Hi, our assembly-machine customers keep asking for a cam indexer complete with its gear motor, ready to bolt under a dial. It needs eight stations and at least 40 steps a minute, with at least 0.3 s of firm rest at that pace without stopping the motor. Some jobs need longer rests, so the machine's controller must know when the dial is at rest, and a broken cable must never look like rest. It runs indoors, either way round, two shifts a day. Reckon on 600 a year, at about €2,800 for parts and labour. It has to be our own design, reduction and motor included, because we promise spares for fifteen years. Ordinary catalogue items are fine.

A dial with fixtures weighs up to 130 kg, has up to 5 kg·m² of inertia and takes up to 130 N·m in all to turn. Presses push down on it during the rest with up to 6 kN, balanced round the middle. Nests should stop within ±0.05 mm at 250 mm radius. With the power off, the dial must stay put. Wear parts under the dial must come out from above with the unit still bolted down.

Keep it within 500 × 500 mm, 225 mm high and 75 kg. The dial sits on a 120 mm pilot with eight M8 on a 150 mm circle and two 10 mm dowels. The middle stands still, with a clear hole of at least 35 mm and eight M8 on 70 mm. Eight M8 screws come up through the machine bed, on a 220 mm circle, to hold the unit. Customers also want a spare 25 mm shaft end with an 8 × 7 key that turns once per station. The cabinet gives three-phase 230 V from an inverter, up to 2.5 A, and 24 V DC, up to 1 A. Fingers mustn't reach anything that turns, to ISO 13857, except the dial and that shaft end, which the machine builder guards.

## Design

**What the dial asks of the cam**

One cam turn per station gives the customer his spare shaft end directly. I run the cam at 45 rpm, a little above the 40 asked. A turn then takes 1.33 s, and 90° of rest lasts 0.33 s. The other 270° move the dial 45° in 1.0 s. On a modified sine law the peak acceleration is 5.53 × 0.785 / 1.0² = 4.3 rad/s², so 5 kg·m² needs 22 N·m. Most of the 130 N·m is therefore drag and tooling.

I consider splitting the turn evenly, 180° and 180°. The peak rate of dial against cam would rise from 0.293 to 0.44, and the pressure angle at the rollers' mean radius from 24° to 34°. I want to stay under 30° there, so 270/90 it is.

A barrel cam under the dial is simpler to cut. Its rollers stand parallel to the dial's axis, though, so its rib has parallel flanks, and moving the cam closer takes out no play. With rollers set radially on a turret, the rib between them is tapered and can be pushed up against them. I choose this globoidal form, with shafts crossing at 110 mm.

Eight 30 mm rollers sit at a mean radius of 66.6 mm. At 130 N·m one roller takes 130 / 0.0666 = 1.95 kN along the camshaft, or 2.14 kN square to the flank. The bending lever on its stud is 9.6 mm and the weakest section is 14.8 mm across, which gives 64 MPa. Even three times that at the relief's notch, 190 MPa, is under the 400 or so that the steel's core endures. Line contact over about 13 mm, with the flank taken as flat, gives about 630 MPa, against some 1,500 for carburised steel. That calls for hard surfaces: a carburised 20MnCr5 cam with ground flanks, and 100Cr6 rollers on needle cages.

**Taking out the play**

In the rest, two rollers straddle the rib at 22.5° either side of the line of centres. The camshaft's taper bearings sit in two sleeves whose bores are 1 mm eccentric. Turning both by 1.5° closes the centres by 0.026 mm, and 0.026 × sin 22.5° squeezes each roller by 0.01 mm. A scale on each rim keeps the two sleeves alike.

The dial turns on two 70 × 100 × 20 taper bearings round a fixed hollow post with a 40 mm bore. One ring is ground to set their preload and another to bring the rollers level with the cam's axis. The post enters from below, so press force pulls on its eight M6 screws: (6 + 1.3) / 8 = 0.9 kN each, against about 9 kN of preload in an 8.8 M6.

**One iron casting as the frame**

Milling the housing from solid would start with a block of 220 × 290 × 167 mm. That is 84 kg of steel, over the limit for the whole unit, and most of it would become chips. A grey-iron sand casting round one core suits the cost and the volume. All its crossing bores are cut in one set-up, because they fix the 110 mm and the right angle. I keep it in one piece, so no joint runs through the bearing bores. The cam goes in through the 168 mm throat at the top, and the turret with its rollers comes out the same way for service. A gasketed cover at the back opens on the rollers.

**Thirty to one, round a corner**

At mid-index, 130 N·m at the dial is 130 × 0.293 = 38 N·m at the cam. I allow a fifth for friction, so 46. A four-pole 300 W motor at 1,350 rpm needs 30:1 to give 45 rpm. A single worm stage at about 70 % efficiency would deliver 45 N·m, which leaves no margin. Helical, spur and spiral bevel stages (12:40, 14:42, 10:30) at about 90 % deliver 57.

The motor can't stand in line with the camshaft. From the spare shaft end to the outer face of the adapter plate is already 296 mm, and the 203.5 mm motor brings that to 499.5 before any gears. The bevel stage turns the motor alongside the housing instead. The gearhead's hollow shaft slides onto the 25 mm camshaft, and a 16 mm steel plate takes the reaction.

The gear case is sand-cast A356. A pressure die at an assumed €60,000 would add €100 to each unit in the first year. The bevel gears are milled from 31CrMoV9 and nitrided, since nitriding needs no quench that would move finished flanks. The lay shaft and the other two wheels are hobbed and carburised.

The motor frame is a finned extrusion, bored through for the stator. The rotor cage is die-cast into its laminations. The fan has radial blades, so it cools either way round. A bought spring-applied brake of 4 N·m closes whenever its current fails. It holds 4 × 30 = 120 N·m at the cam against the 38 needed. It rubs on the end shield, which is why that piece is iron.

The grille has 3.5 mm slots, and its outer face is 4 mm from the blades. A flat guard splits the air outlets at the cowl's corners into gaps of 5.5 mm at most, 19 mm from the blades. ISO 13857 asks for 2 mm at slots up to 4 mm wide and 10 mm at slots up to 6 mm.

**Knowing it is at rest**

An aluminium disc on the free shaft end carries a flush steel insert, and the sensor sees ferrous metal only. It switches on for about 49° of the 90° rest, or 0.18 s at full speed. A dead sensor or a cut cord reads as "moving". For longer rests the inverter stops the motor inside that window.

**Order of assembly**

1. Lower the cam in, push the keyed shaft through it from the drive side and tighten the lock nut.
2. Fit the camshaft's bearings, sleeves and retainers, then the post from below, and the height ring and lower table cone onto it from above.
3. Lower the complete turret over the rib, then fit the upper cone, preload ring and post cap. Turn both sleeves to preload the rollers.
4. Bolt on the plate, slide on the finished gear motor, and tighten it once the shaft has centred it.
5. Set the disc and sensor, fill with oil and run in.

**Check against the brief**

The model doesn't yet have the changes that this list calls for: it still has the post fitted from below and a sensor with one output, and it lacks the steel conduit, the cover strip, the disc's cover and the shaft key.

- Pace and rest: met, 45 steps a minute with 0.33 s. Either direction: met, as the rib holds the rollers both ways and the bearings take thrust both ways.
- Dial load of 130 N·m: met on paper for drive torque, studs and rollers. The program rates the unit above the brief, at 150 N·m, 7 kN and 150 kg; the drive then needs 53 of its 57 N·m. With friction and efficiency assumed, that doesn't prove the higher rating, so the losses must be measured first. The bevel pair's contact stress, which I estimate at up to 1,070 MPa against 1,250 allowed, is to be tested.
- Press force of 6 kN: met for a balanced load. A single press at 250 mm radius would put about 8 kN on the worst post screw, close to its preload, so it needs its own support under the dial.
- ±0.05 mm at 250 mm: to be tested on every cam. It needs a cam grinder that follows the flank continuously, because steps of 0.01 mm would already use up the preload. That grinding is the main cost risk.
- Holding without power: met on paper, 120 against 38 N·m.
- Rest signal: met for a dead sensor or a cut cord. A crushed cord that joins plus to signal would read as rest, and a check that the signal drops once a turn would find it only afterwards. Before release the sensor must get a second, opposite output, and the controller may accept rest only with the first on and the second off. The cord must lie in steel conduit as well, because one blow could still join plus to the first core and cut the second.
- Service from above: met for the rollers, their studs and the table seals. The lower table bearing's cone is pressed onto the post, so pulling it from above is to be tested. The cam comes out only after its shaft is drawn out sideways, with the gearhead off, and the post is taken out from below, with the unit off the bed. For the cam that is a miss, and before release the post must be changed to go in and bolt down from above. Drawing the camshaft and its bearings out sideways is a miss too, with no cheap cure in a one-piece housing: can your customers leave room at the sides for this job?
- Envelope: met, 438 × 442 × 200 mm without cords. Mass: about 64 kg without oil by estimate, to be weighed.
- Clear hole: met, 40 mm. Dial, centre and bed patterns: met as given. Spare shaft end: its keyway is cut, but the 8 × 7 key is missing and must be added.
- Supply: 1.9 A at 230 V when running and 0.95 A at 24 V (brake 0.83, sensor 0.02, contactor circuit 0.1), the first within its limit on paper. The second isn't shown to be: the contactor's share is assumed, and the sum must be redone with the chosen type before release. Starting within 2.5 A, and motor temperature over two shifts: to be tested.
- Finger safety: met at the fan, missed on the drive side and at the sensor disc. On the drive side the 25 mm gap between cam box and adapter plate, which a spanner needs, lets a finger reach the smooth camshaft, so a cover strip must be added before release. The sensor disc shares the open shaft end, so it relies on the builder's guard there. The brief leaves him only the shaft end itself, so the disc, with the 22 mm of bare camshaft behind it, must get its own fixed cover before release too.
- Own design, for fifteen years of spares: met, as reduction and motor are our own and only catalogue items are bought. Two shifts a day: the life of bearings, gears and brake is still to be calculated.
- €2,800: not costed; parts and labour must be priced before release. The sand castings, the extruded frame, the laser-cut sheet and the catalogue bearings, seals and brake serve it.

One hazard stays open, and one trade-off remains. There is no torque limiter: in a jam at mid-index the motor's 103 N·m peak at the cam becomes 103 / 0.293 = 350 N·m at the dial, and more near the rests. Can your customers fit a limiter wherever a dial can jam? If not, the unit itself needs one. The trade-off is that resetting the roller preload means slackening the gearhead's four screws first.

design.py (build123d, millimetres) builds the pieces and their assembly, and ends with product, the parts list, where each made piece names the folder of its shop programs. Its other words: bodies: what moves as one, the first standing still; joins: how the copies of a body hold; joints: a tree, each at 0 in the pose drawn; after: joints that move first; couples: gears, screws, belts and cables; followers: pushed along until they touch; cables: drawn only; order: each copy with the way it comes from, and how far; show: about six seconds of the product at work; stands: false if it is held, hung or bolted down; mounted: what a wall, door or bench holds; along: threaded on before the wire is fixed; pushed: stays until it is moved on; yearly: how many are made in a year; spec: the ratings, loads, sizes and flows of such a product; drives: what moves each axis; tools: tool points with their payload; harnesses: wires and cables with their ends, holds and runs, cut to length; fills: oil, gas, sand, potting or vacuum in a vessel, not drawn; tolerances: datums, sizes and fits that matter, by piece. Part 1 of 5:

FILE: design.py
"""Table-type roller gear cam indexer, size 110, 8 stops, with a 300 W three-phase right-angle gear motor and its brake."""

import math
from functools import cache, partial

from build123d import *


# ---------------------------------------------------------------- fits and standard sizes
K5 = 0.01  # over size: seat of a ball bearing's inner ring
M5 = 0.02  # over size: seat of a taper roller bearing's cone
J5 = 0.003  # over size: lightly pressed seat of a cone that is drawn along it to set its preload
H6 = 0.01  # under size: keyed seat
PRESS = 0.02  # over size: pressed seat
S6 = 0.03  # over size: heavily pressed seat
SLIP = 0.03  # under size: pilot or sliding seat
F7 = 0.08  # under size: spigot in the motor frame
F8 = 0.1  # under size: large pilot in the gearhead
SHRINK = 0.09  # over size: core in the warmed motor frame
N7 = 0.025  # under size: bore that grips a bearing's outer ring
PITCH = {2.5: 0.45, 3: 0.5, 4: 0.7, 5: 0.8, 6: 1, 8: 1.25, 10: 1.5, 16: 1.5}  # ISO 261; M16 is fine
TAP_DRILL = {2.5: 2.05, 3: 2.5, 4: 3.3, 5: 4.2, 6: 5, 8: 6.8, 10: 8.5, 16: 14.5}
CLEAR = {3: 3.4, 4: 4.5, 5: 5.5, 6: 6.6, 8: 9, 10: 11}  # ISO 273
COUNTERBORE = {3: (6, 3.2), 4: (8, 4.5), 5: (9.5, 5.5), 6: (11, 6.5), 8: (15, 9)}  # across and deep, for ISO 4762 heads
WASHER = {4: (4.3, 9, 0.8), 6: (6.4, 12, 1.6)}  # ISO 7089
O_CORD, O_DEPTH, O_WIDTH = 2, 1.5, 2.8  # O-ring cord and its groove
RELIEF_R, RELIEF_RAMP = 0.6, 15  # DIN 509 E at a ground shoulder: radius, and angle of the run-out
RELIEF, SMALL_RELIEF, LARGE_RELIEF = (2.5, 0.3, RELIEF_R), (1, 0.1, 0.2), (4, 0.6, RELIEF_R)  # width, depth, radius
DOWEL, SMALL_DOWEL = (8, 20), (4, 12)  # ISO 2338
DOWEL_SLOT = (10, DOWEL[0])  # long, and wide H7: it holds a dowel across its length only
DOWEL_POSITION = 0.02  # diameter of the zone of the flange's dowel holes
BROKEN_EDGE = 0.3  # chamfer of the square edges that a hand meets
DRAFT, CAST_STOCK, SPOT = 1, 2.5, 1.5  # aluminium castings: draft, machining stock and depth of spot faces

# Bearings and seals: bore, outside, width
TABLE_BEARING = (70, 100, 20)  # ISO 355 32914
CAM_BEARING = (30, 55, 17)  # ISO 355 32006
OUTPUT_BEARING = (40, 68, 15)  # ISO 15 6008
PINION_BEARING = (20, 47, 14)  # ISO 15 6204
LAY_BEARING = (12, 28, 8)  # ISO 15 6001
MOTOR_BEARING = (17, 40, 12)  # ISO 15 6203
HUB_SEAL = (85, 105, 12)  # DIN 3760
TABLE_SEAL = (160, 180, 12)
INPUT_SEAL = (30, 42, 7)  # DIN 3760
OUTPUT_SEAL = (40, 55, 7)  # DIN 3760
MOTOR_SEAL = (17, 30, 7)  # DIN 3760

# Inside the bearings
TAPER_ROLLERS = {TABLE_BEARING: (16, 7, 30, 12), CAM_BEARING: (13, 5.9, 19, 16)}  # width of the cup, roller, count, angle of the race
BALLS = {OUTPUT_BEARING: (7.9, 12, 1), PINION_BEARING: (7.9, 8, 1), LAY_BEARING: (4.8, 8, 0.3), MOTOR_BEARING: (6.7, 8, 0.6)}  # ball, count, corner

# DIN 6885 keys: width, height, length, depth in the shaft, depth in the hub
KEYWAY_R, KEY_EDGE = 0.5, 0.4  # corners of a broached keyway; chamfer of a key, and radius under it in a hardened shaft
CAM_KEY = (12, 8, 50, 5, 3.3)
DRIVE_KEY = (8, 7, 50, 4, 3.3)
FREE_END_KEY = (8, 7, 25, 4, 3.3)
RING_KEY = (14, 9, 22, 5.5, 3.8)
SPUR_KEY = (6, 6, 20, 3.5, 2.8)
HELICAL_KEY = BRAKE_KEY = (5, 5, 12, 3, 2.3)

# DIN 471 and 472 circlips: groove diameter, thickness, width, lug, gap, plier hole
RING_CLIP = (42.5, 1.75, 4.7, 6.7, 5.6, 2.5)
SPUR_CLIP = (17, 1.2, 2.4, 3.9, 3.6, 2)
BRAKE_CLIP = (13.4, 1, 2.1, 3.5, 3.3, 1.7)
FAN_CLIP = (11.5, 1, 1.8, 3.3, 3.3, 1.7)
ROTOR_CLIP = (16.2, 1, 2.3, 3.8, 3.5, 1.7)
BORE_CLIP = (49.5, 1.75, 4.4, 6.4, 7.3, 2.5)
FLANGE_CLIP = (42.5, 1.75, 3.9, 5.8, 6.5, 2.5)
CLIP_PLAY = 0.1

# ---------------------------------------------------------------- indexer; zero is the output axis on the base
CENTRES, SHAFT_HEIGHT = 110, 80
BODY, BODY_HEIGHT, BODY_FRONT, BODY_BEVEL = 220, 160, -50, 55
CAM_BOX, CAM_BOX_FRONT, CAM_BOX_BOTTOM, CAM_BOX_TOP, CAM_BOX_CHAMFER = 170, -180, 5, 157, 2
BOSS_D, BOSS_TOP = 200, 167
WALL, DECK, BACK_WALL, SIDE_WALL = 12, 18, 18, 22
THROAT_D, SLEEVE_BOSS_D, CAST_FILLET, CHAMBER_FILLET = 168, 90, 4, 6
FLOOR_BOSS_D, FLOOR_BOSS_TOP, CHAMBER_FLARE, CHAMBER_BEVEL, CHAMBER_CORNER = 130, 30, (-53, -22), 40, 8
BODY_HOLE_CIRCLE, TOOLING_THREAD = 220, (8, 12)  # size and depth; they also take long-shank eye bolts on spacers 25 high, clear of the flange
TABLE_SEAL_SUNK = 3  # both of the seal's lips run below the flange's grinding relief
PLUG_D, PLUG_X, PLUG_RISE = 16, 50, 55  # DIN 906 M16x1.5 filler and drain
GLASS_D, GLASS_DEPTH = 30, 8
WINDOW_D, COVER, COVER_CORNER, COVER_SCREWS, COVER_SHEET, COVER_GASKET = 60, 88, 10, 68, 4.76, 0.5
BREATHER_THREAD, BREATHER_HEAD, BREATHER_Z = (10, 8), (14, 7), 133  # M10 and its length; across flats and high

STOPS, INDEX_ANGLE = 8, 270
STEP, DWELL_ANGLE = 360 / STOPS, 360 - INDEX_ANGLE
CAM_D, CAM_WIDTH, CAM_CHAMFER, CAM_BORE, CAM_HUB, CAM_RECESS_D = 110, 86, 1, 42, 76, 64
CAM_CREST, CAM_FLANK_END, CAM_FLOOR, CAM_ROOT_R = 61, 74.5, 81.5, 5  # rib crest, end of its ground flank and track floor from the output axis
TRACK = (DWELL_ANGLE // 2 - 360, 720 - DWELL_ANGLE // 2)  # cam angles: a roller runs in during one index, crosses in the next and runs out in the third
# The rib has no play on the rollers in the dwell; the sleeves preload it 0.01 a roller by closing the centres 0.026.
HANDOVER_EASE, HANDOVER_SWING = 0.015, (30, 45)  # that closes the outer rollers more, so their flanks stand back
TRACK_PLAY, PLAY_SWING = 0.03, (-3, 1)  # the middle roller runs free while it changes flanks
IDLE_FLANK, IDLE_SWING = 8, (6, 15)  # the flank behind a roller falls away between these table angles
ENTRY_EASE, ENTRY_SWING = 0.1, (47, 52)  # the rib's ends are eased, so that a roller takes its load gently
RIB_END_ANGLE, RIB_END_FLOOR, RIB_END_BACK = 135, 40, 7  # where the idle flank runs out, the rib is cut back to a blunt end
RIB_END_CUT, RIB_END_R = 25, 2.3  # size of that cut, and its corner

SHAFT_D, SHAFT_FREE_END = 25, -170
SHAFT_DRIVE_END, SHAFT_STEP, CONE_X, CONE_SHOULDER_D, CAM_COLLAR_X, CAM_COLLAR_D = 190, 100, 55, 36, 46, 50
CENTRE_THREAD, CENTRE_CONE = (10, 22), 14.9  # DIN 332 D in both ends of the shaft
NUT_THREAD, NUT_RELIEF_D, NUT_D, NUT_WIDTH, FINE_PITCH = 40, 37.7, 58, 14, 1.5  # M40x1.5
SLEEVE_D, SLEEVE_IN, SLEEVE_FLANGE_D, SLEEVE_FLANGE = 68, 58, 97, 10
SLEEVE_CIRCLE, SLEEVE_SWING, ECCENTRIC, TOMMY_HOLE = 83, 40, 1, (5.2, 10)  # the centres can be set 0.34 each way
SLEEVE_MARK, MARK_STEP = (2, 1), 5  # the scale by which both sleeves are set alike: across and deep, degrees apart
RETAINER_THREAD, RETAINER_NOSE, THREAD_RELIEF = 60, 10, 3  # M60x1.5
RETAINER_RECESS, RETAINER_RING_AT, RETAINER_LOCK, SPANNER_CIRCLE, SPANNER_HOLE = (47, 3), 3.6, (5, 16), 50, (3.2, 4)
CUP_X, SLEEVE_OUT = CONE_X + CAM_BEARING[2], CAM_BOX / 2 + SLEEVE_FLANGE

TIMING_D, TIMING_WIDTH, TIMING_X, TIMING_CHAMFER = 60, 8, -137, 0.5
TIMING_HUB_D, TIMING_HUB, TIMING_SCREWS = 42, 12, (90, 180)
TARGET_WIDTH, TARGET_FLOOR, TARGET_SHEET, TARGET_PLAY = 25, 23, 7.94, 0.3  # it turns the sensor on for 50 degrees, well inside the dwell
TARGET_THREAD = (3, 8)
SENSOR_D, SENSOR_HOLE, SENSOR_GAP = 12, 12.5, 1  # M12x1
SENSOR_LENGTH, SENSOR_THREAD, SENSOR_NECK = 60, 42, (10.6, 8)
PLUG_CUP, PLUG_PIN, PLUG_PIN_CIRCLE, PLUG_KEY = (8.2, 9), (1, 7), 5, 1.2  # IEC 61076-2-101 M12, A-coded
SOCKET_INSERT, SOCKET_NUT, SOCKET_GRIP, SOCKET_TAIL = (8, 8.5), (15, 12), (13, 24), (7, 35)  # the cord's socket: across and long
SOCKET_THREAD, SENSOR_CORD_D, SENSOR_CORD = 7, 4.7, 40
BRACKET_SHEET, BRACKET_WIDTH, BRACKET_Y, BRACKET_SCREWS = 3.42, 32, -49, (19, 35)
SENSOR_X, SENSOR_Y = TIMING_X + TIMING_WIDTH / 2, -CENTRES + TIMING_D / 2 + SENSOR_GAP
SENSOR_REACH = -BODY / 2 - SENSOR_X
BRACKET_FOOT, BRACKET_LEG = BRACKET_SCREWS[1] + 8, SENSOR_REACH + 12

FLANGE_D, FLANGE_BOTTOM, FLANGE_TOP, HUB_D, HUB_TOP = 190, 167.5, 185, 120, 199
DIAL_CIRCLE, DIAL_DOWEL, DIAL_DOWEL_ANGLE = 150, (10, 12), -22.5
NIPPLE_THREAD, NIPPLE_HEAD = (6, 5.5), (7, 3.5)  # DIN 3405 A: M6 and its length; across flats and high
NIPPLE_ANGLE, NIPPLE_Z, NIPPLE_SPOT, NIPPLE_TAP = 112.5, 178, (11, NIPPLE_HEAD[1]), 9  # it lies flush and greases the upper table bearing
CAP_TOP, CAP_HOLE_CIRCLE, CAP_SCREW_CIRCLE, POST_BORE = 200, 70, 54, 40
FOOT_D, FOOT_BOTTOM, FOOT_TOP, FOOT_CIRCLE = 120, 1, 13, 100
POST_PILOT, POST_RING_Z, POST_TOP, CAP_PILOT, CAP_PILOT_END = 80, 22, 177, 44, 170
LOWER_CONE_Z, UPPER_CONE_Z, POST_WAIST, POST_THREAD = 36, 180, 69, (6, 11)
LOWER_CUP_Z, UPPER_CUP_Z = LOWER_CONE_Z + TABLE_BEARING[2], UPPER_CONE_Z - TABLE_BEARING[2]
PRELOAD_RING = (70.2, 82, 2)  # ground to between 1.4 and 2.2, as the bearings measure
HEIGHT_RING = (70.2, 80, 3)  # ground to between 2.6 and 3.2, as housing, post, lower bearing and turret measure
POST_SHOULDER, CAP_SHOULDER = LOWER_CONE_Z - HEIGHT_RING[2], UPPER_CONE_Z + PRELOAD_RING[2]
TURRET_D, TURRET_BORE, TURRET_NECK, TURRET_BOTTOM, SPIDER_TOP, TURRET_RECESS = 118, 74, 90, 38, 98, (91, 3)
COLLAR_D, COLLAR_BOTTOM, COLLAR_TOP, COLLAR_CIRCLE = 150, 138, 150, 132
COLLAR_SCREWS, COLLAR_DOWELS, COLLAR_THREAD = (45, 90, 135, 225, 270, 315), (0, 180), (8, 15)
TURRET_TOP, NECK_FILLET, SPOT_FACE, KEY_HOLE, STUD_FLAT_WIDTH = 155, 2.5, 32, 8, 7
OIL_HOLE_D, OIL_HOLE_Z, VENT_HOLE_Z = 6, 64, 118  # oil enters the turret over the lower bearing, and air leaves by its neck
STUD_SEAT, STUD_D, STUD_SHANK, STUD_HEAD_D, STUD_HEAD, STUD_LOCK, STUD_FLAT = 57, 15, 18, 25, 2.5, 51.5, 7
NEEDLES, NEEDLE_LENGTH, THRUST_WASHER = (17, 21, 17), 15, (15, 28, 1)  # K17x21x17 and AS1528
ROLLER_D, ROLLER_PLAY, TREAD_CHAMFER = 30, 0.1, (NEEDLES[2] - NEEDLE_LENGTH) / 2  # the tread ends where the needles do
ROLLER_FROM, RACE = STUD_SEAT + THRUST_WASHER[2], NEEDLES[2] + 2 * ROLLER_PLAY
STUD_END = RACE + STUD_HEAD

# ---------------------------------------------------------------- adapter plate
PLATE, PLATE_HEIGHT, PLATE_FRONT, PLATE_BACK, PLATE_CORNER = 16, 158, -184.5, 53.5, 10
PLATE_BACK_SCREWS = [(41, 57.5), (41, -57.5)]  # y, and height over the camshaft
PLATE_FRONT_SCREWS = [(-36, 40), (-36, -40)]
PLATE_SCREWS = PLATE_BACK_SCREWS + PLATE_FRONT_SCREWS
PLATE_DOWELS, PLATE_BORE = [(41, 0), (-36, 0)], 100  # the sleeve passes through the bore

# ---------------------------------------------------------------- gearhead; zero is its output axis on the plate
CASE, CASE_DEPTH, CASE_LUG, CASE_CORNER, CASE_EDGE = 145, 124, 20, 10, 5
CASE_RECESS, CASE_BOLTS = 23, 122
BOLT_SEAT_D, BOLT_SEAT = 18, 18  # spot faces on the cast lugs
NECK, NECK_END, NECK_EDGE, NECK_ROOT_X, MOTOR_X = 119, 163.5, 7.5, 1.5, 79
CASE_BOSS_D, CASE_BOSS, SHAFT_CAP_D, SHAFT_CAP_FLAT, SHAFT_CAP_RISE = 75, 8, 62, 45, 2
SHAFT_CAP_RIM, SHAFT_CAP_DEPTH, SHAFT_CAP_TONGUES = 1.5, 7, (6, 6, 0.8)  # tongues: count, wide, thick
SHAFT_CAP_BEAD, SHAFT_CAP_GROOVE = 0.3, (63, 1.85)  # groove: diameter and width
TONGUE_LEAN = 5  # degrees of each tongue's edges, along which the mould's halves shut
CASE_WALL, CASE_FLOOR, PARTITION, SHELF = 7, 25, (96, 109), (132, 147)
GREASE_PORTS, GREASE_PORT_D = [(110, -34), (110, 34)], 22  # cored through the partition
GEAR_COVER_D, GEAR_COVER_PILOT, GEAR_COVER_CIRCLE, GEAR_COVER, GEAR_COVER_RING = 132, 104, 118, (0.5, 10.5), 14.5
INNER_BEARING_X, OUTER_BEARING_X, SHIM, OUTPUT_HUB_D = 12, 99, 1, 82
INNER_SEAL_X, OUTER_SEAL_X, HOLLOW_SHAFT, OUTPUT_SHOULDER_D, GEAR_COVER_PILOT_END = 2, 124, (0.5, 126), 47, 18.5
SEAL_STOP_D, OUTPUT_FLOAT = 51, 0.1  # the cover's shim sets the backlash and takes the thrust; the other leaves the float
RING_BORE, RING_COLLAR_D, RING_NOSE_D, RING_HUB_D, RING_HUB = 46, 53, 60, 64, (32, 58)
BEARING_PLATE_D, BEARING_PLATE_SCREWS, BEARING_PLATE_DOWEL = 110, (20, 81), (-24, 41)
BEARING_PLATE_BORE, BEARING_PLATE_RING, MOTOR_RING_D = 20, 7, 40
SEALING_RING = (5.2, 9, 1)  # DIN 7603 A 5x9 under the bearing plate's screws, which pass between its two O-rings
LAY_SHIM = (20, LAY_BEARING[1] - 0.1, 0.5)  # DIN 988, chosen to leave the lay shaft 0.1 of end float
PINION_BEARINGS_Y, LAY_BEARINGS_Y = (55, 89), (101, SHELF[1])
SPUR_BORE, SPUR_Y, HELICAL_BORE, HELICAL_Y = 18, (111, 127), 15, (131, 145)
SPUR_NOSE_D, SPUR_HUB_D, LAY_SHOULDER_D, LAY_COLLAR_D = 28, 32, 16, 18
PULLER_CIRCLE, PULLER_THREAD = 43, 6  # two M6 in the spur wheel, by which a bridge puller draws it off
PINION_END, PINION_THREAD, PINION_CONE = SPUR_Y[1] + 3, (6, 16), 9.6  # DIN 332 D M6, by which a screw draws the wheel on in service
PINION_SHIM = (40, PINION_BEARING[1] - 0.1, 0.5)  # one sets the mounting distance, the other takes up all end float
PINION_STACK_END = PINION_BEARINGS_Y[1] + PINION_BEARING[2]
PINION_SHOULDER_Y, BORE_CLIP_Y = PINION_BEARINGS_Y[0] - PINION_SHIM[2], PINION_STACK_END + PINION_SHIM[2]
INNER_SPACER, OUTER_SPACER = (20.2, 25), (41, 46.8)
SPACER = PINION_BEARINGS_Y[1] - PINION_BEARINGS_Y[0] - PINION_BEARING[2]

# Gear stages: module, teeth of pinion and wheel, profile shift of the pinion
HELICAL_MODULE, MOTOR_TEETH, HELICAL_TEETH, HELICAL_SHIFT, HELICAL_CENTRES = 1, 12, 40, 0.35, 27
SPUR_MODULE, LAY_TEETH, SPUR_TEETH, SPUR_SHIFT = 1.5, 14, 42, 0.3
BEVEL_MODULE, BEVEL_TEETH, RING_TEETH, BEVEL_SHIFT = 3.25, 10, 30, 0.3
BEVEL_ADDENDUM, BEVEL_DEDENDUM, BEVEL_THICKER = 0.8, 1, 0.3  # in modules; the pinion's teeth are thicker by what the ring gear's spaces are wider
PRESSURE_ANGLE, BACKLASH, TIP_CHAMFER, SPIRAL_ANGLE, BEVEL_FACE, BEVEL_BACKLASH = 20, 0.06, 0.6, 30, 14, 0.12
RING_ROOT_R, PINION_ROOT_R = 1.6, 0.75
UNDER_ROOT, RUN_OUT_R = 0.03, 0.8  # radians of rim below the ring gear's root cone; corners of the recess at its toe
HELIX = math.degrees(math.acos(HELICAL_MODULE * (MOTOR_TEETH + HELICAL_TEETH) / 2 / HELICAL_CENTRES))
PINION_LEAD = math.pi * HELICAL_MODULE * MOTOR_TEETH / math.sin(math.radians(HELIX))
CONE_DISTANCE = BEVEL_MODULE * math.hypot(BEVEL_TEETH, RING_TEETH) / 2
LAY_X = MOTOR_X + HELICAL_CENTRES
BEVEL_X = LAY_X - SPUR_MODULE * (LAY_TEETH + SPUR_TEETH) / 2
RATIO = HELICAL_TEETH / MOTOR_TEETH * SPUR_TEETH / LAY_TEETH * RING_TEETH / BEVEL_TEETH

# Hobbed gears: module, teeth, shift, from and to along the piece, helix
SPUR_WIDTH, HELICAL_WIDTH = SPUR_Y[1] - SPUR_Y[0], HELICAL_Y[1] - HELICAL_Y[0]
MOTOR_PINION = (HELICAL_MODULE, MOTOR_TEETH, HELICAL_SHIFT, HELICAL_Y[0] - NECK_END, HELICAL_Y[1] + 1 - NECK_END, HELIX)
HELICAL_WHEEL = (HELICAL_MODULE, HELICAL_TEETH, -HELICAL_SHIFT, 0, HELICAL_WIDTH, -HELIX)
LAY_PINION = (SPUR_MODULE, LAY_TEETH, SPUR_SHIFT, -SPUR_WIDTH / 2 - 1, SPUR_WIDTH / 2 + 1)
SPUR_WHEEL = (SPUR_MODULE, SPUR_TEETH, -SPUR_SHIFT, 0, SPUR_WIDTH)

# Spiral bevel gears: teeth, the mate's teeth, shift, added thickness, hand
RING_GEAR = (RING_TEETH, BEVEL_TEETH, -BEVEL_SHIFT, -BEVEL_THICKER, 1)
BEVEL_PINION = (BEVEL_TEETH, RING_TEETH, BEVEL_SHIFT, BEVEL_THICKER, -1)

# ---------------------------------------------------------------- motor; zero is its axis on the gearhead
MOTOR_RPM, MOTOR_WATTS, GEAR_EFFICIENCY = 1350, 300, 0.9
MOTOR, MOTOR_FLANGE, MOTOR_BOLT_CIRCLE = 120, 10, 140
FRAME_D, FRAME_END, FIN_END, FIN, FIN_PLACES, FRAME_PAD = 119, 144, 139, 5, (22.5, 32.5), 30
COWL_FROM, COWL_END, COWL_CORNER, COWL_SHEET, COWL_SCREW_AT, COWL_SLOT = 146, 203.5, 30, 1.9, 152, (16, 6)
SHIELD_D, FRAME_BAND_D = 116, 118.5  # the band behind the fins is turned just under the tube
FIN_R = 0.5  # corners of the extrusion
SPIGOT, SPIGOT_BORE, FRAME_THREAD, COWL_THREAD, COWL_SCREWS = 3, 94, (4, 12), (5, 11), (0, 90, 180, 270)
SHIELD_END, MOTOR_PILOT, MOTOR_PILOT_HEIGHT, FRAME_SCREW_CIRCLE, MOTOR_HUB_D = 158, 95, 3.5, 108, 52
MOTOR_BEARINGS_AT, MOTOR_HUB_END, MOTOR_SHOULDER_D, SEAL_SHOULDER_D, WAVE_WASHER = (7, 131), 23, 34, 26, 1.9
ROTOR_CLIP_AT, FLANGE_CLIP_AT = MOTOR_BEARINGS_AT[0] - ROTOR_CLIP[1], MOTOR_BEARINGS_AT[0] + MOTOR_BEARING[2]
STATOR_D, STATOR_BORE, AIR_GAP, STACK_FROM, STACK = 100, 60, 0.3, 32, 80
STATOR_PIN, STATOR_PIN_REACH, STATOR_PIN_ANGLE = (3, 12, 0.6), 3, 180  # ISO 8752: across, long, wall; its depth in the core
SLOTS, SLOT_FROM, SLOT_TO, SLOT_MOUTH, STATOR_TOOTH = 24, 33, 39.5, 2.2, 4
LINER, LINER_CUFF, WEDGE_LAP, END_TURNS, END_TURNS_D = 0.25, 2.5, 3, 16, (62, 89.5)
LINER_LENGTH = STACK + 2 * LINER_CUFF
BARS, BAR_FROM, BAR_TO, ROTOR_TOOTH, SKEW = 22, 19.5, 26.7, 3.2, 15
END_RING, END_RING_D, ROTOR_BORE = 7, (30, 58.5), 22
ROTOR_D, ROTOR_STOCK = STATOR_BORE - 2 * AIR_GAP, 0.15  # a side, in the bore and outside, ground off once the cage is cast
ROTOR_NECK_D, ROTOR_NECK_END, ROTOR_NECK_R, ROTOR_BODY_D, ROTOR_COLLAR_D = 10.5, -5.5, 1.5, 21, 25
BRAKE_AT, BRAKE_TURN, BRAKE_RECESS_D, SHIELD_BORE = 149, 135, 98, 26  # the brake's leads point into a corner of the cowl
BRAKE_D, BRAKE_LENGTH, BRAKE_CIRCLE, BRAKE_HOLE, BRAKE_SLEEVE, BRAKE_LEADS = 87, 36.3, 72, 4.3, 8, 18.7
BRAKE_DISC, BRAKE_HUB, BRAKE_BORE, BRAKE_PLATE, BRAKE_GAP = (62, 6), (24, 18), 14, 5, 0.2
BRAKE_HUB_AT = BRAKE_AT + BRAKE_GAP / 2
BRAKE_KEY_AT, BRAKE_CLIP_AT = BRAKE_HUB_AT + BRAKE_HUB[1] / 2, BRAKE_HUB_AT + BRAKE_HUB[1]
FAN_D, FAN_BORE, FAN_FLAT, FAN_HUB, FAN_BLADES = 110, 12, 5, (181, 196), 7
FAN_AT, FAN_DISC_D, FAN_HEIGHT, FAN_SKIRT_D, FAN_SKIRT = 191, 84, 8.5, 93, 14  # the blades' tips reach forward round the brake
FAN_WALL, FAN_HUB_D, FAN_EYE, MOULD_DRAFT = 2, 17, (24, 50), 0.6
PROTECTOR, PROTECTOR_ANGLE, COIL_LEAD_ANGLE, LACING_ANGLE = (15, 7, 3.6), 70, 110, 145
GRILLE_SLOT, GRILLE_RINGS, GRILLE_SPOKES, GRILLE_SPOKE = 3.5, range(14, 51, 6), 8, 4  # ISO 13857: slots to 4 wide, 2 or more from the blades
OUTLET_SLOT, OUTLET_R, OUTLET_ARC, OUTLET_BAR = 5.5, 61, 28, 2  # ISO 13857: slots to 6 wide, 10 or more from the blades

# Terminal box, about its middle: x up, y along the motor
BOX, BOX_WALL, BOX_FLOOR, BOX_CORNER, BOX_AT, BOX_DROP = (64, 110, 29), 4, 5, 5, 90, 30
BOX_LID, BOX_GASKET, BOX_SCREWS, BOX_COUNTERSINK = 1.9, 3, [(19, -42), (19, -6)], 9
LID_SCREWS, LID_THREAD = (54, 54), (3, 7)  # all four lie behind the indexer's housing, so that the lid comes off in place
LID_INSET, LID_SPACER = 0.5, (3.2, 5, 2)  # the lid's screws draw up on spacers, and squeeze the foam by a third
LEAD_HOLE, BRAKE_LEAD_HOLE, EARTH_SCREW, BOX_SPOT_D, BOX_SPOT = (20, 40), (-17, 38), (20, 12), 13, 4.5
LEAD_GROMMET, BRAKE_GROMMET = (9, 6.5, 17), (6, 3.4, BOX_SPOT)  # hole, bore, grip
GLANDS_AT, GLAND_HEIGHT, GLAND_THREAD, GLAND_PAD, GLAND_SPOT_D = (11, -11), 17.5, (12, 1.5), 3, 18
CORD_D, CONTROL_CORD_D, EARTH_WASHER = 6.4, 5.2, (4.3, 8, 0.5)
MOTOR_STRIP, CONTROL_STRIP = (3, 4, -24), (4, -5, 12)  # poles, and the middle
STRIP_PITCH, STRIP_WIDTH, STRIP_WEB, STRIP_WIRE = 8, 16.5, 2.5, 3.4

UP = (Align.CENTER, Align.CENTER, Align.MIN)
DOWN = (Align.CENTER, Align.CENTER, Align.MAX)
OUTWARD = (Align.MIN, Align.CENTER, Align.CENTER)


# ================================================================ shared features
def seat(origin, axis, across=None):
    """A place whose z lies along axis and whose x lies along across."""
    return Location(Plane(origin, x_dir=across, z_dir=axis))


def spaced(angles):
    """A list of angles, or a count of them evenly spaced from +x."""
    return [360 * k / angles for k in range(angles)] if isinstance(angles, int) else angles


def on_circle(d, angles, z=0, down=False):
    """Places on a hole circle."""
    return [Rot(0, 0, a) * Pos(d / 2, 0, z) * Rot(180 * down, 0, 0) for a in spaced(angles)]


def radial(r, angles, z):
    """Places that look outward from the z axis."""
    return [Rot(0, 0, a) * seat((r, 0, z), (1, 0, 0), (0, 0, 1)) for a in spaced(angles)]


def between(count):
    """Evenly spaced angles that straddle the x axis."""
    return [360 * (k + 0.5) / count for k in range(count)]


def half_section(*corners, zero=0):
    """Outline of a turned piece: (diameter, station), with a third size for a chamfer or, if negative, a radius."""
    with BuildSketch(Plane.XZ) as section:
        Polygon(*[(c[0] / 2, c[1] - zero) for c in corners], align=None)
        for d, z, size in [c for c in corners if len(c) == 3]:
            corner = section.vertices().sort_by_distance((d / 2, z - zero, 0))[0]
            if size > 0:
                chamfer(corner, size)
            else:
                fillet(corner, -size)
    return section.sketch


def groove(d, floor, start, width):
    """Corners of a groove, for a half section that runs toward higher stations."""
    return [(d, start), (floor, start), (floor, start + width), (d, start + width)]


def relief(d, shoulder, side, size=RELIEF):
    """Corners of the grinding relief of a seat that lies to this side of its shoulder."""
    width, depth, radius = size
    floor, flat = d - 2 * depth, width - depth / math.tan(math.radians(RELIEF_RAMP))
    return [(floor, shoulder, -radius), (floor, shoulder + side * flat), (d, shoulder + side * width)][::side]


def clip_groove(d, clip, start):
    return groove(d, clip[0], start, clip[1] + CLIP_PLAY)


def ring_groove(bore, middle, play=SLIP):
    """O-ring groove in a pilot that slips into this bore."""
    return groove(bore - play, bore - 2 * O_DEPTH, middle - O_WIDTH / 2, O_WIDTH)


@cache
def blind_hole(d, depth, drill, drill_depth):
    """A tapped or reamed hole down from z = 0, with its pilot hole and drill point."""
    with BuildPart() as hole:
        revolve(half_section((0, 0), (d, 0), (d, -depth), (drill, -depth), (drill, -drill_depth), (0, -drill_depth - 0.18 * drill)), Axis.Z)
    return hole.part


def tap(places, d, depth):
    with Locations(*places):
        add(blind_hole(d, depth, TAP_DRILL[d], depth + 2 * PITCH[d]), mode=Mode.SUBTRACT)


def ream(places, d, depth):
    with Locations(*places):
        add(blind_hole(d, depth, d - 0.2, depth + 1), mode=Mode.SUBTRACT)


def drill(places, d, depth):
    with Locations(*places):
        Cylinder(d / 2, depth, align=DOWN, mode=Mode.SUBTRACT)


def dowel_slots(places, depth):
    """Each lies along the x of its place."""
    with BuildSketch(*places) as slots:
        SlotOverall(*DOWEL_SLOT)
    extrude(slots.sketch, -depth, mode=Mode.SUBTRACT)


def counterbore(places, screw, depth):
    drill(places, CLEAR[screw], depth)
    drill(places, *COUNTERBORE[screw])


def lead_in(mouth, d, size):
    with Locations(mouth):
        Cone(d / 2, d / 2 + size, size, align=DOWN, mode=Mode.SUBTRACT)


def centre_depth(cone):
    return cone / 2 / math.tan(math.radians(30))


def tapped_centre(places, screw, cone):
    """DIN 332 D."""
    tap(places, *screw)
    with Locations(*places):
        Cone(0, cone / 2, centre_depth(cone), align=DOWN, mode=Mode.SUBTRACT)


def upright(part):
    """The faces that need draft along z."""
    return part.faces().filter_by(lambda face: abs(face.normal_at().Z) < 0.001)


def cast_boss(d, wall, top):
    """Half section of a boss that stands on a cast wall, with its fillets."""
    foot, behind = d + 2 * CAST_FILLET + 1, wall + math.copysign(1, wall - top)
    return half_section((0, behind), (foot, behind), (foot, wall), (d, wall, -CAST_FILLET), (d - 1, top, -2), (0, top))


def key_seat(key, shaft_d, middle, angle=0):
    """The floor of a keyway in a shaft along z."""
    return radial(shaft_d / 2 - key[3], [angle], middle)[0]


def key_pocket(key, corner):
    with BuildPart() as pocket:
        with BuildSketch():
            SlotOverall(key[2], key[0])
        extrude(amount=key[1])
        if corner:
            fillet(pocket.edges().group_by(Axis.Z)[0], corner)
    return pocket.part


def shaft_keyway(key, shaft_d, middle, angle=0, corner=0):
    with Locations(key_seat(key, shaft_d, middle, angle)):
        add(key_pocket(key, corner), mode=Mode.SUBTRACT)


def hub_keyway(key, bore, angle=0):
    with BuildSketch() as slot:
        RectangleRounded(bore / 2 + key[4], key[0], KEYWAY_R, rotation=angle, align=OUTWARD[:2])
    extrude(slot.sketch, 250, both=True, mode=Mode.SUBTRACT)


def polar(r, angle):
    return r * math.cos(angle), r * math.sin(angle)


def surface_normal(surface, u, v, step=0.0001):
    """Of a surface that maps (u, v) to a point."""
    return ((surface(u + step, v) - surface(u - step, v)) / step).cross((surface(u, v + step) - surface(u, v - step)) / step).normalized()


def gear_teeth(module, teeth, shift, start, end, helix=0):
    """A hobbed involute gear along z, with a tooth toward +x at half its width; + helix is right-handed."""
    stretch = 1 / math.cos(math.radians(helix))
    r, alpha, nose = module * teeth * stretch / 2, math.atan(math.tan(math.radians(PRESSURE_ANGLE)) * stretch), 0.3 * module
    tip, root = tip_circle(module, teeth, shift, helix) / 2, r - (1.25 - shift) * module

    def hob(v):
        return math.pi * module * stretch / 4 + (v - shift * module) * math.tan(alpha) + BACKLASH / 2

    def generated(u, v, normal):
        across = -v / math.tan(normal)
        return math.hypot(across, r + v), math.pi / teeth - math.atan2(across, r + v) + (across - u) / r

    low = root - r + nose * (1 - math.sin(alpha))
    high = (math.sqrt(tip**2 - (r * math.cos(alpha)) ** 2) - r * math.sin(alpha)) * math.sin(alpha)
    normals = [math.pi / 2 + (alpha - math.pi / 2) * k / 3 for k in range(3)]
    flank = [generated(hob(low) + nose * (math.cos(n) - math.cos(alpha)), root - r + nose * (1 - math.sin(n)), n) for n in normals]
    flank += [generated(hob(v), v, alpha) for v in [low + (high - low) * k / 5 for k in range(6)]]
    with BuildSketch() as outline:
        with BuildLine():
            for k in range(teeth):
                middle, following = 2 * math.pi * k / teeth, 2 * math.pi * (k + 1) / teeth
                rising, falling = [polar(p, middle - a) for p, a in flank], [polar(p, middle + a) for p, a in flank[::-1]]
                Spline(*rising)
                ThreePointArc(rising[-1], polar(tip, middle), falling[0])
                Spline(*falling)
                ThreePointArc(falling[-1], polar(root, (middle + following) / 2), polar(root, following - flank[0][1]))
        make_face()
    twist = math.degrees((end - start) * math.tan(math.radians(helix)) / r)
    return twisted(Pos(0, 0, start) * Rot(0, 0, -twist / 2) * outline.face(), end - start, twist)


def tip_circle(module, teeth, shift, helix=0):
    return module * (teeth / math.cos(math.radians(helix)) + 2 + 2 * shift)


def gear_blank(module, teeth, shift, start, end, helix=0):
    return Solid.make_cylinder(tip_circle(module, teeth, shift, helix) / 2, end - start, Plane.XY.offset(start))


def chamfer_tips(gear, sides=(-1, 1)):
    """Eases the ends of the teeth, which slide into mesh."""
    module, teeth, shift, start, end, *helix = gear
    inner = tip_circle(module, teeth, shift, *helix) - 4 * TIP_CHAMFER
    for side in sides:
        air = (start if side < 0 else end) + side * TIP_CHAMFER
        revolve(half_section((inner, air), (inner + 6 * TIP_CHAMFER, air), (inner + 6 * TIP_CHAMFER, air - 3 * side * TIP_CHAMFER)), Axis.Z, mode=Mode.SUBTRACT)


def twisted(face, height, angle):
    if not angle:
        return Solid.extrude(face, (0, 0, height))
    return Solid.extrude_linear_with_rotation(face, (0, 0, 0), (0, 0, height), angle)


def bevel_cones(teeth, mate, shift):
    """Pitch, tip and root cone angles of a bevel gear."""
    pitch = math.atan2(teeth, mate)
    return pitch, pitch + (BEVEL_ADDENDUM + shift) * BEVEL_MODULE / CONE_DISTANCE, pitch - (BEVEL_DEDENDUM - shift) * BEVEL_MODULE / CONE_DISTANCE


def on_cone(distance, pitch, angle):
    """(diameter, station) where the cone of this angle meets the heel or toe face at that cone distance."""
    ray = distance / math.cos(angle - pitch)
    return 2 * ray * math.sin(angle), ray * math.cos(angle)


def bevel_flank(gear, side, distance, cone):
    """A point on one side of a spiral bevel gear's tooth space, apex at the origin: a spherical involute along a logarithmic spiral."""
    teeth, mate, shift, thicker, hand = gear
    pitch, spiral = math.atan2(teeth, mate), math.radians(SPIRAL_ANGLE)
    alpha = math.atan(math.tan(math.radians(PRESSURE_ANGLE)) / math.cos(spiral))
    base = math.asin(math.sin(pitch) * math.cos(alpha))

    def involute(angle):
        angle = max(angle, base)
        return math.acos(math.cos(angle) / math.cos(base)) / math.sin(base) - math.acos(math.tan(base) / math.tan(angle))

    def ray(reach, angle, side):
        half = (math.pi / 2 - 2 * shift * math.tan(alpha) - thicker + BEVEL_BACKLASH / BEVEL_MODULE) / teeth + involute(angle) - involute(pitch)
        wound = hand * math.tan(spiral) * math.log(reach / (CONE_DISTANCE - BEVEL_FACE / 2)) / math.sin(pitch)
        return Vector(*polar(math.sin(angle), wound + side * half), math.cos(angle))

    reach = distance
    for _ in range(3):
        way = ray(reach, cone, side)
        reach = distance / way.dot(ray(distance, pitch, 0))
    return way * reach


def bevel_gap(gear, root_radius):
    """One tooth space, with its root fillets."""
    _, tip, root = bevel_cones(*gear[:3])
    leg, sections = 0.75 * root_radius, []
    for distance in [CONE_DISTANCE + 1 - (BEVEL_FACE + 3) * k / 5 for k in range(6)]:
        foot = root + leg / distance
        cones = [foot + (tip - foot) * k / 5.3 for k in range(7)]
        left, right = ([bevel_flank(gear, side, distance, cone) for cone in cones[::side]] for side in (-1, 1))
        corners = [bevel_flank(gear, side, distance, root) for side in (-1, 1)]
        across = corners[1] - corners[0]
        inward = across * min(leg / math.cos(math.radians(SPIRAL_ANGLE)) / across.length, 0.49)
        flanks = [Edge.make_spline(points, parameters=list(range(7))) for points in (left, right)]
        floor = corners[0] + inward, corners[1] - inward
        sections.append(Wire([flanks[0], Edge.make_bezier(left[-1], corners[0], floor[0]), Edge.make_line(*floor),
                              Edge.make_bezier(floor[1], corners[1], right[0]), flanks[1], Edge.make_line(right[-1], left[0])]))
    return Solid.make_loft(sections)


# ================================================================ indexer
def body_plan():
    half, back = BODY / 2, BODY / 2 - BODY_BEVEL
    right = [(CAM_BOX / 2, -CENTRES), (CAM_BOX / 2, BODY_FRONT), (half, BODY_FRONT), (half, back), (back, half)]
    with BuildSketch() as plan:
        Polygon(*right, *[(-x, y) for x, y in right[::-1]], align=None)
    return plan.sketch


SLEEVE_SEATS = [seat((side * CAM_BOX / 2, -CENTRES, SHAFT_HEIGHT + ECCENTRIC), (side, 0, 0), (0, 0, -1)) for side in (-1, 1)]
INDEX_MARKS = [side * Pos(-SLEEVE_FLANGE_D / 2 - SLEEVE_MARK[0], 0) for side in SLEEVE_SEATS]
PLUG_SEATS = [seat((side * PLUG_X, CAM_BOX_FRONT, SHAFT_HEIGHT - side * PLUG_RISE), (0, -1, 0)) for side in (-1, 1)]
GLASS_SEAT = seat((0, CAM_BOX_FRONT, SHAFT_HEIGHT), (0, -1, 0))
COVER_SEAT = seat((0, BODY / 2, SHAFT_HEIGHT), (0, 1, 0), (1, 0, 0))
BREATHER_SEAT = seat((0, BODY / 2, BREATHER_Z), (0, 1, 0), (1, 0, 0))
PLATE_SEAT = seat((BODY / 2, 0, SHAFT_HEIGHT), (1, 0, 0), (0, 1, 0))
BRACKET_SEAT = seat((-BODY / 2, BRACKET_Y, SHAFT_HEIGHT), (-1, 0, 0), (0, 1, 0))
COVER_HOLES = list(GridLocations(COVER_SCREWS, COVER_SCREWS, 2, 2))


def make_oil_chamber():  # the housing's core
    floor, roof = DECK, BODY_HEIGHT - DECK
    bay, side, back = CAM_BOX / 2 - WALL, BODY / 2 - SIDE_WALL, BODY / 2 - BACK_WALL
    with BuildPart() as core:
        with BuildSketch(Plane.XY.offset(floor)):
            right = [(bay, CAM_BOX_FRONT + WALL), *zip((bay, side), CHAMBER_FLARE), (side, back - CHAMBER_BEVEL), (side - CHAMBER_BEVEL, back)]
            Polygon(*right, *[(-x, y) for x, y in right[::-1]], align=None)
            fillet(vertices(), CHAMBER_CORNER)
        extrude(amount=roof - floor)
        fillet(core.edges().filter_by(Plane.XY), CHAMBER_FILLET)
        revolve(cast_boss(FLOOR_BOSS_D, floor, FLOOR_BOSS_TOP), Axis.Z, mode=Mode.SUBTRACT)
        for place in SLEEVE_SEATS:
            revolve(place * cast_boss(SLEEVE_BOSS_D, -WALL, SLEEVE_IN - CAM_BOX / 2), place.z_axis, mode=Mode.SUBTRACT)
    return core.part


TOP_SEAT, FOOT_SEAT = Pos(0, 0, BOSS_TOP), Rot(180, 0, 0)
HOUSING_BORES = [  # mouth, diameter, depth; seats are H7, the seal's H8
    (TOP_SEAT, THROAT_D, BOSS_TOP - COLLAR_BOTTOM), (TOP_SEAT, TABLE_SEAL[1], TABLE_SEAL[2] + TABLE_SEAL_SUNK),
    (FOOT_SEAT, POST_PILOT, FLOOR_BOSS_TOP + 1), (FOOT_SEAT, FOOT_D + 2, FOOT_TOP), *[(side, SLEEVE_D, CAM_BOX / 2) for side in SLEEVE_SEATS],
    (GLASS_SEAT, GLASS_D - 6, WALL + 1), (GLASS_SEAT, GLASS_D, GLASS_DEPTH), (COVER_SEAT, WINDOW_D, BACK_WALL + 1)]
HOUSING_LEAD_INS = [(TOP_SEAT, TABLE_SEAL[1]), (Pos(0, 0, FOOT_TOP) * FOOT_SEAT, POST_PILOT), *[(side, SLEEVE_D) for side in SLEEVE_SEATS]]
HOUSING_THREADS = [  # places, size, depth
    (PLUG_SEATS, PLUG_D, WALL + CHAMBER_FILLET - 1),
    (on_circle(BODY_HOLE_CIRCLE, between(8), BODY_HEIGHT), *TOOLING_THREAD),
    (on_circle(BODY_HOLE_CIRCLE, between(8), 0, down=True), *TOOLING_THREAD),
    (on_circle(FOOT_CIRCLE, between(8), FOOT_TOP, down=True), 6, 12),
    ([side * hole for side in SLEEVE_SEATS for hole in on_circle(SLEEVE_CIRCLE, between(4))], 6, 10),
    ([COVER_SEAT * hole for hole in COVER_HOLES], 6, 13),
    ([BREATHER_SEAT], BREATHER_THREAD[0], BACK_WALL + CHAMBER_FILLET),
    ([PLATE_SEAT * Pos(*hole) for hole in PLATE_SCREWS], 8, 15),
    ([BRACKET_SEAT * Pos(along, 0) for along in BRACKET_SCREWS], 5, 11)]


def make_housing():
    chamber = make_oil_chamber()
    with BuildPart() as housing:
        extrude(body_plan(), BODY_HEIGHT)
        with Locations((0, CAM_BOX_FRONT, CAM_BOX_BOTTOM)):
            Box(CAM_BOX, -CENTRES - CAM_BOX_FRONT, CAM_BOX_TOP - CAM_BOX_BOTTOM, align=(Align.CENTER, Align.MIN, Align.MIN))
        chamfer(housing.faces().sort_by(Axis.Y)[0].edges().sort_by(Axis.Z)[1:], CAM_BOX_CHAMFER)
        with BuildSketch(Plane.XY.offset(BODY_HEIGHT)):
            Circle(BOSS_D / 2)
            add(body_plan(), mode=Mode.INTERSECT)
        extrude(amount=BOSS_TOP - BODY_HEIGHT)
        add(chamber, mode=Mode.SUBTRACT)
        for mouth, d, depth in HOUSING_BORES:
            drill([mouth], d, depth)
        for mouth, d in HOUSING_LEAD_INS:
            lead_in(mouth, d, 1)
        for places, d, depth in HOUSING_THREADS:
            tap(places, d, depth)
        drill([PLATE_SEAT * Pos(*hole) for hole in PLATE_DOWELS], DOWEL[0], DOWEL[1] / 2 + 1)  # H7
        drill(INDEX_MARKS, *SLEEVE_MARK)
    return housing.part


def make_inspection_cover():
    with BuildPart() as cover:
        with BuildSketch():
            RectangleRounded(COVER, COVER, COVER_CORNER)
            with Locations(*COVER_HOLES):
                Circle(CLEAR[6] / 2, mode=Mode.SUBTRACT)
        extrude(amount=COVER_SHEET)
    return cover.part


def make_cover_gasket():
    with BuildPart() as gasket:
        with BuildSketch():
            RectangleRounded(COVER, COVER, COVER_CORNER)
            Circle(WINDOW_D / 2, mode=Mode.SUBTRACT)
            with Locations(*COVER_HOLES):
                Circle(CLEAR[6] / 2, mode=Mode.SUBTRACT)
        extrude(amount=COVER_GASKET)
    return gasket.part

def modified_sine(t):
    """Lift and velocity of the modified sine law, for t from 0 to 1."""
    scale = 4 + math.pi
    if 1 / 8 < t < 7 / 8:
        phase = math.pi * (1 + 4 * t) / 3
        return (2 + math.pi * t - 9 * math.sin(phase) / 4) / scale, math.pi * (1 - 3 * math.cos(phase)) / scale
    phase = 4 * math.pi * t
    return (4 * round(t) + math.pi * t - math.sin(phase) / 4) / scale, math.pi * (1 - math.cos(phase)) / scale


def table_motion(cam_angle):
    """The table's angle, and its rate per cam angle, with the cam so many degrees past mid-dwell."""
    turns, into = divmod(cam_angle - DWELL_ANGLE / 2, 360)
    lift, velocity = modified_sine(min(into / INDEX_ANGLE, 1))
    return STEP * (turns + lift), velocity * STEP / INDEX_ANGLE


def ramp(value, start, end):
    t = min(max((value - start) / (end - start), 0), 1)
    return t**3 * (10 - 15 * t + 6 * t * t)


def roller_swing(cam_angle):
    """The angle from the line of centres of the roller that crosses it during the first index."""
    return table_motion(cam_angle)[0] - STEP / 2


def track_flank(side, cam_angle, reach):
    """A point of that roller's line of contact, so far from the output axis."""
    swing, rate = math.radians(roller_swing(cam_angle)), table_motion(cam_angle)[1]
    along, across = Vector(-math.cos(swing), 0, math.sin(swing)), Vector(math.sin(swing), 0, math.cos(swing))
    pressure = math.atan2(reach * rate, CENTRES - reach * math.cos(swing))
    normal = across * math.cos(pressure) + Vector(0, math.sin(pressure), 0)
    outward = side * math.degrees(swing)
    behind = TRACK_PLAY * ramp(outward, *PLAY_SWING) + IDLE_FLANK * ramp(outward, *IDLE_SWING) * (CAM_FLANK_END / reach) ** 2
    eased = behind + HANDOVER_EASE * ramp(-outward, *HANDOVER_SWING) + ENTRY_EASE * ramp(-outward, *ENTRY_SWING)
    return (Vector(CENTRES, 0, 0) + along * reach + normal * side * (ROLLER_D / 2 + eased)).rotate(Axis.Z, -cam_angle)


def track_root(side, cam_angle, share):
    """A point of the radius from flank (0) to floor (1); it undercuts the flank, as a relief for the grinding wheel."""
    flank, middle = partial(track_flank, side), CAM_FLOOR - CAM_ROOT_R
    under = math.asin((middle - CAM_FLANK_END) / CAM_ROOT_R)
    inset = side * CAM_ROOT_R * math.cos(under)
    behind, centre, ahead = (flank(cam_angle + k, middle) + surface_normal(flank, cam_angle + k, middle) * inset for k in (-1, 0, 1))
    return centre + (flank(cam_angle, CAM_FLANK_END) - centre).rotate(Axis(centre, ahead - behind), side * share * (90 + math.degrees(under)))


@cache
def floor_poles(side, cam_angle):
    """Two Bezier poles that carry that radius on into the floor."""
    before, end = (track_root(side, cam_angle, share) for share in (0.99, 1))
    return end, end + (end - before).normalized() * ROLLER_D / 4


def track_section(cam_angle):
    """The outline of the roller's track at this cam angle: its two lines of contact, and the floor between them."""
    flank = {side: [track_flank(side, cam_angle, STUD_SEAT + (CAM_FLANK_END - STUD_SEAT) * k / 3) for k in range(4)] for side in (1, -1)}
    root = {side: [track_root(side, cam_angle, k / 5) for k in range(6)] for side in (1, -1)}
    runs = [flank[1], root[1], root[-1][::-1], flank[-1][::-1], [flank[-1][0], flank[1][0]]]
    edges = [Edge.make_spline(run, parameters=list(range(len(run)))) for run in runs]
    return Wire([*edges[:2], Edge.make_bezier(*floor_poles(1, cam_angle), *floor_poles(-1, cam_angle)[::-1]), *edges[2:]])


def make_cam_blank():
    end = [(CAM_D, CAM_WIDTH / 2, CAM_CHAMFER), (CAM_RECESS_D, CAM_WIDTH / 2, 0.5), (CAM_RECESS_D, CAM_HUB / 2, -1.5), (CAM_BORE, CAM_HUB / 2, 1)]
    with BuildPart() as blank:
        revolve(half_section(*end, *[(d, -z, edge) for d, z, edge in end[::-1]]), Axis.Z)
        Torus(CENTRES, CAM_CREST, mode=Mode.SUBTRACT)  # the waist follows the turret
    return blank.part


RIB_ENDS = [Rot(turn, 0, 0) * radial(RIB_END_FLOOR, [RIB_END_ANGLE], CAM_WIDTH / 2)[0] * Pos(0, -RIB_END_BACK) for turn in (0, 180)]


def make_cam():  # two rollers are always astride its rib, and at mid-index a third takes over
    with BuildPart() as cam:
        add(make_cam_blank())
        add(Solid.make_loft([track_section(angle) for angle in range(TRACK[0], TRACK[1] + 1, 5)]), mode=Mode.SUBTRACT)
        with BuildSketch(*[end * Plane.YZ.location for end in RIB_ENDS]):
            RectangleRounded(RIB_END_CUT, RIB_END_CUT, RIB_END_R, align=Align.MIN)
        extrude(amount=RIB_END_CUT / 2, both=True, mode=Mode.SUBTRACT)
        hub_keyway(CAM_KEY, CAM_BORE)
    return cam.part


DRIVE_KEY_X, FREE_END_KEY_X = SHAFT_DRIVE_END - 4 - DRIVE_KEY[2] / 2, SHAFT_FREE_END + 4 + FREE_END_KEY[2] / 2
NUT_THREAD_X = (2 - CONE_X, -CAM_HUB / 2)
SHAFT_ENDS = [seat((0, 0, SHAFT_FREE_END), (0, 0, -1)), seat((0, 0, SHAFT_DRIVE_END), (0, 0, 1))]


def make_input_shaft():
    journal, cam_seat, cam_end, end = CAM_BEARING[0] + M5, CAM_BORE - H6, CAM_HUB / 2, SHAFT_D - H6
    with BuildPart() as shaft:
        revolve(half_section(
            (0, SHAFT_FREE_END), (end, SHAFT_FREE_END, 0.5), *relief(end, -SHAFT_STEP, -1), (journal, -SHAFT_STEP, 1.5),
            *relief(journal, -CONE_X, -1), (CONE_SHOULDER_D, -CONE_X), (CONE_SHOULDER_D, NUT_THREAD_X[0]), (NUT_THREAD, NUT_THREAD_X[0], 1),
            (NUT_THREAD, -cam_end), (NUT_RELIEF_D, -cam_end), (NUT_RELIEF_D, THREAD_RELIEF - cam_end), (cam_seat, THREAD_RELIEF - cam_end, 1),
            *relief(cam_seat, cam_end, -1), (CAM_COLLAR_D, cam_end), (CAM_COLLAR_D, CAM_COLLAR_X, 1), (CONE_SHOULDER_D, CAM_COLLAR_X, -2), (CONE_SHOULDER_D, CONE_X),
            *relief(journal, CONE_X, 1), (journal, SHAFT_STEP, 1.5), *relief(end, SHAFT_STEP, 1), (end, SHAFT_DRIVE_END, 1), (0, SHAFT_DRIVE_END)), Axis.Z)
        shaft_keyway(CAM_KEY, CAM_BORE, 0)
        shaft_keyway(DRIVE_KEY, SHAFT_D, DRIVE_KEY_X)
        shaft_keyway(FREE_END_KEY, SHAFT_D, FREE_END_KEY_X)
        tapped_centre(SHAFT_ENDS, CENTRE_THREAD, CENTRE_CONE)
    return shaft.part


SLEEVE_RING_AT, SLEEVE_LOCK = SLEEVE_IN + 6 - CAM_BOX / 2, radial(SLEEVE_FLANGE_D / 2, [180], SLEEVE_FLANGE / 2)
TOMMY_HOLES = radial(SLEEVE_FLANGE_D / 2, (90, 270), SLEEVE_FLANGE / 2)
SLEEVE_MARKS = radial(SLEEVE_FLANGE_D / 2, [180 + a for a in range(-SLEEVE_SWING // 2, SLEEVE_SWING // 2 + 1, MARK_STEP) if a], SLEEVE_FLANGE / 2)
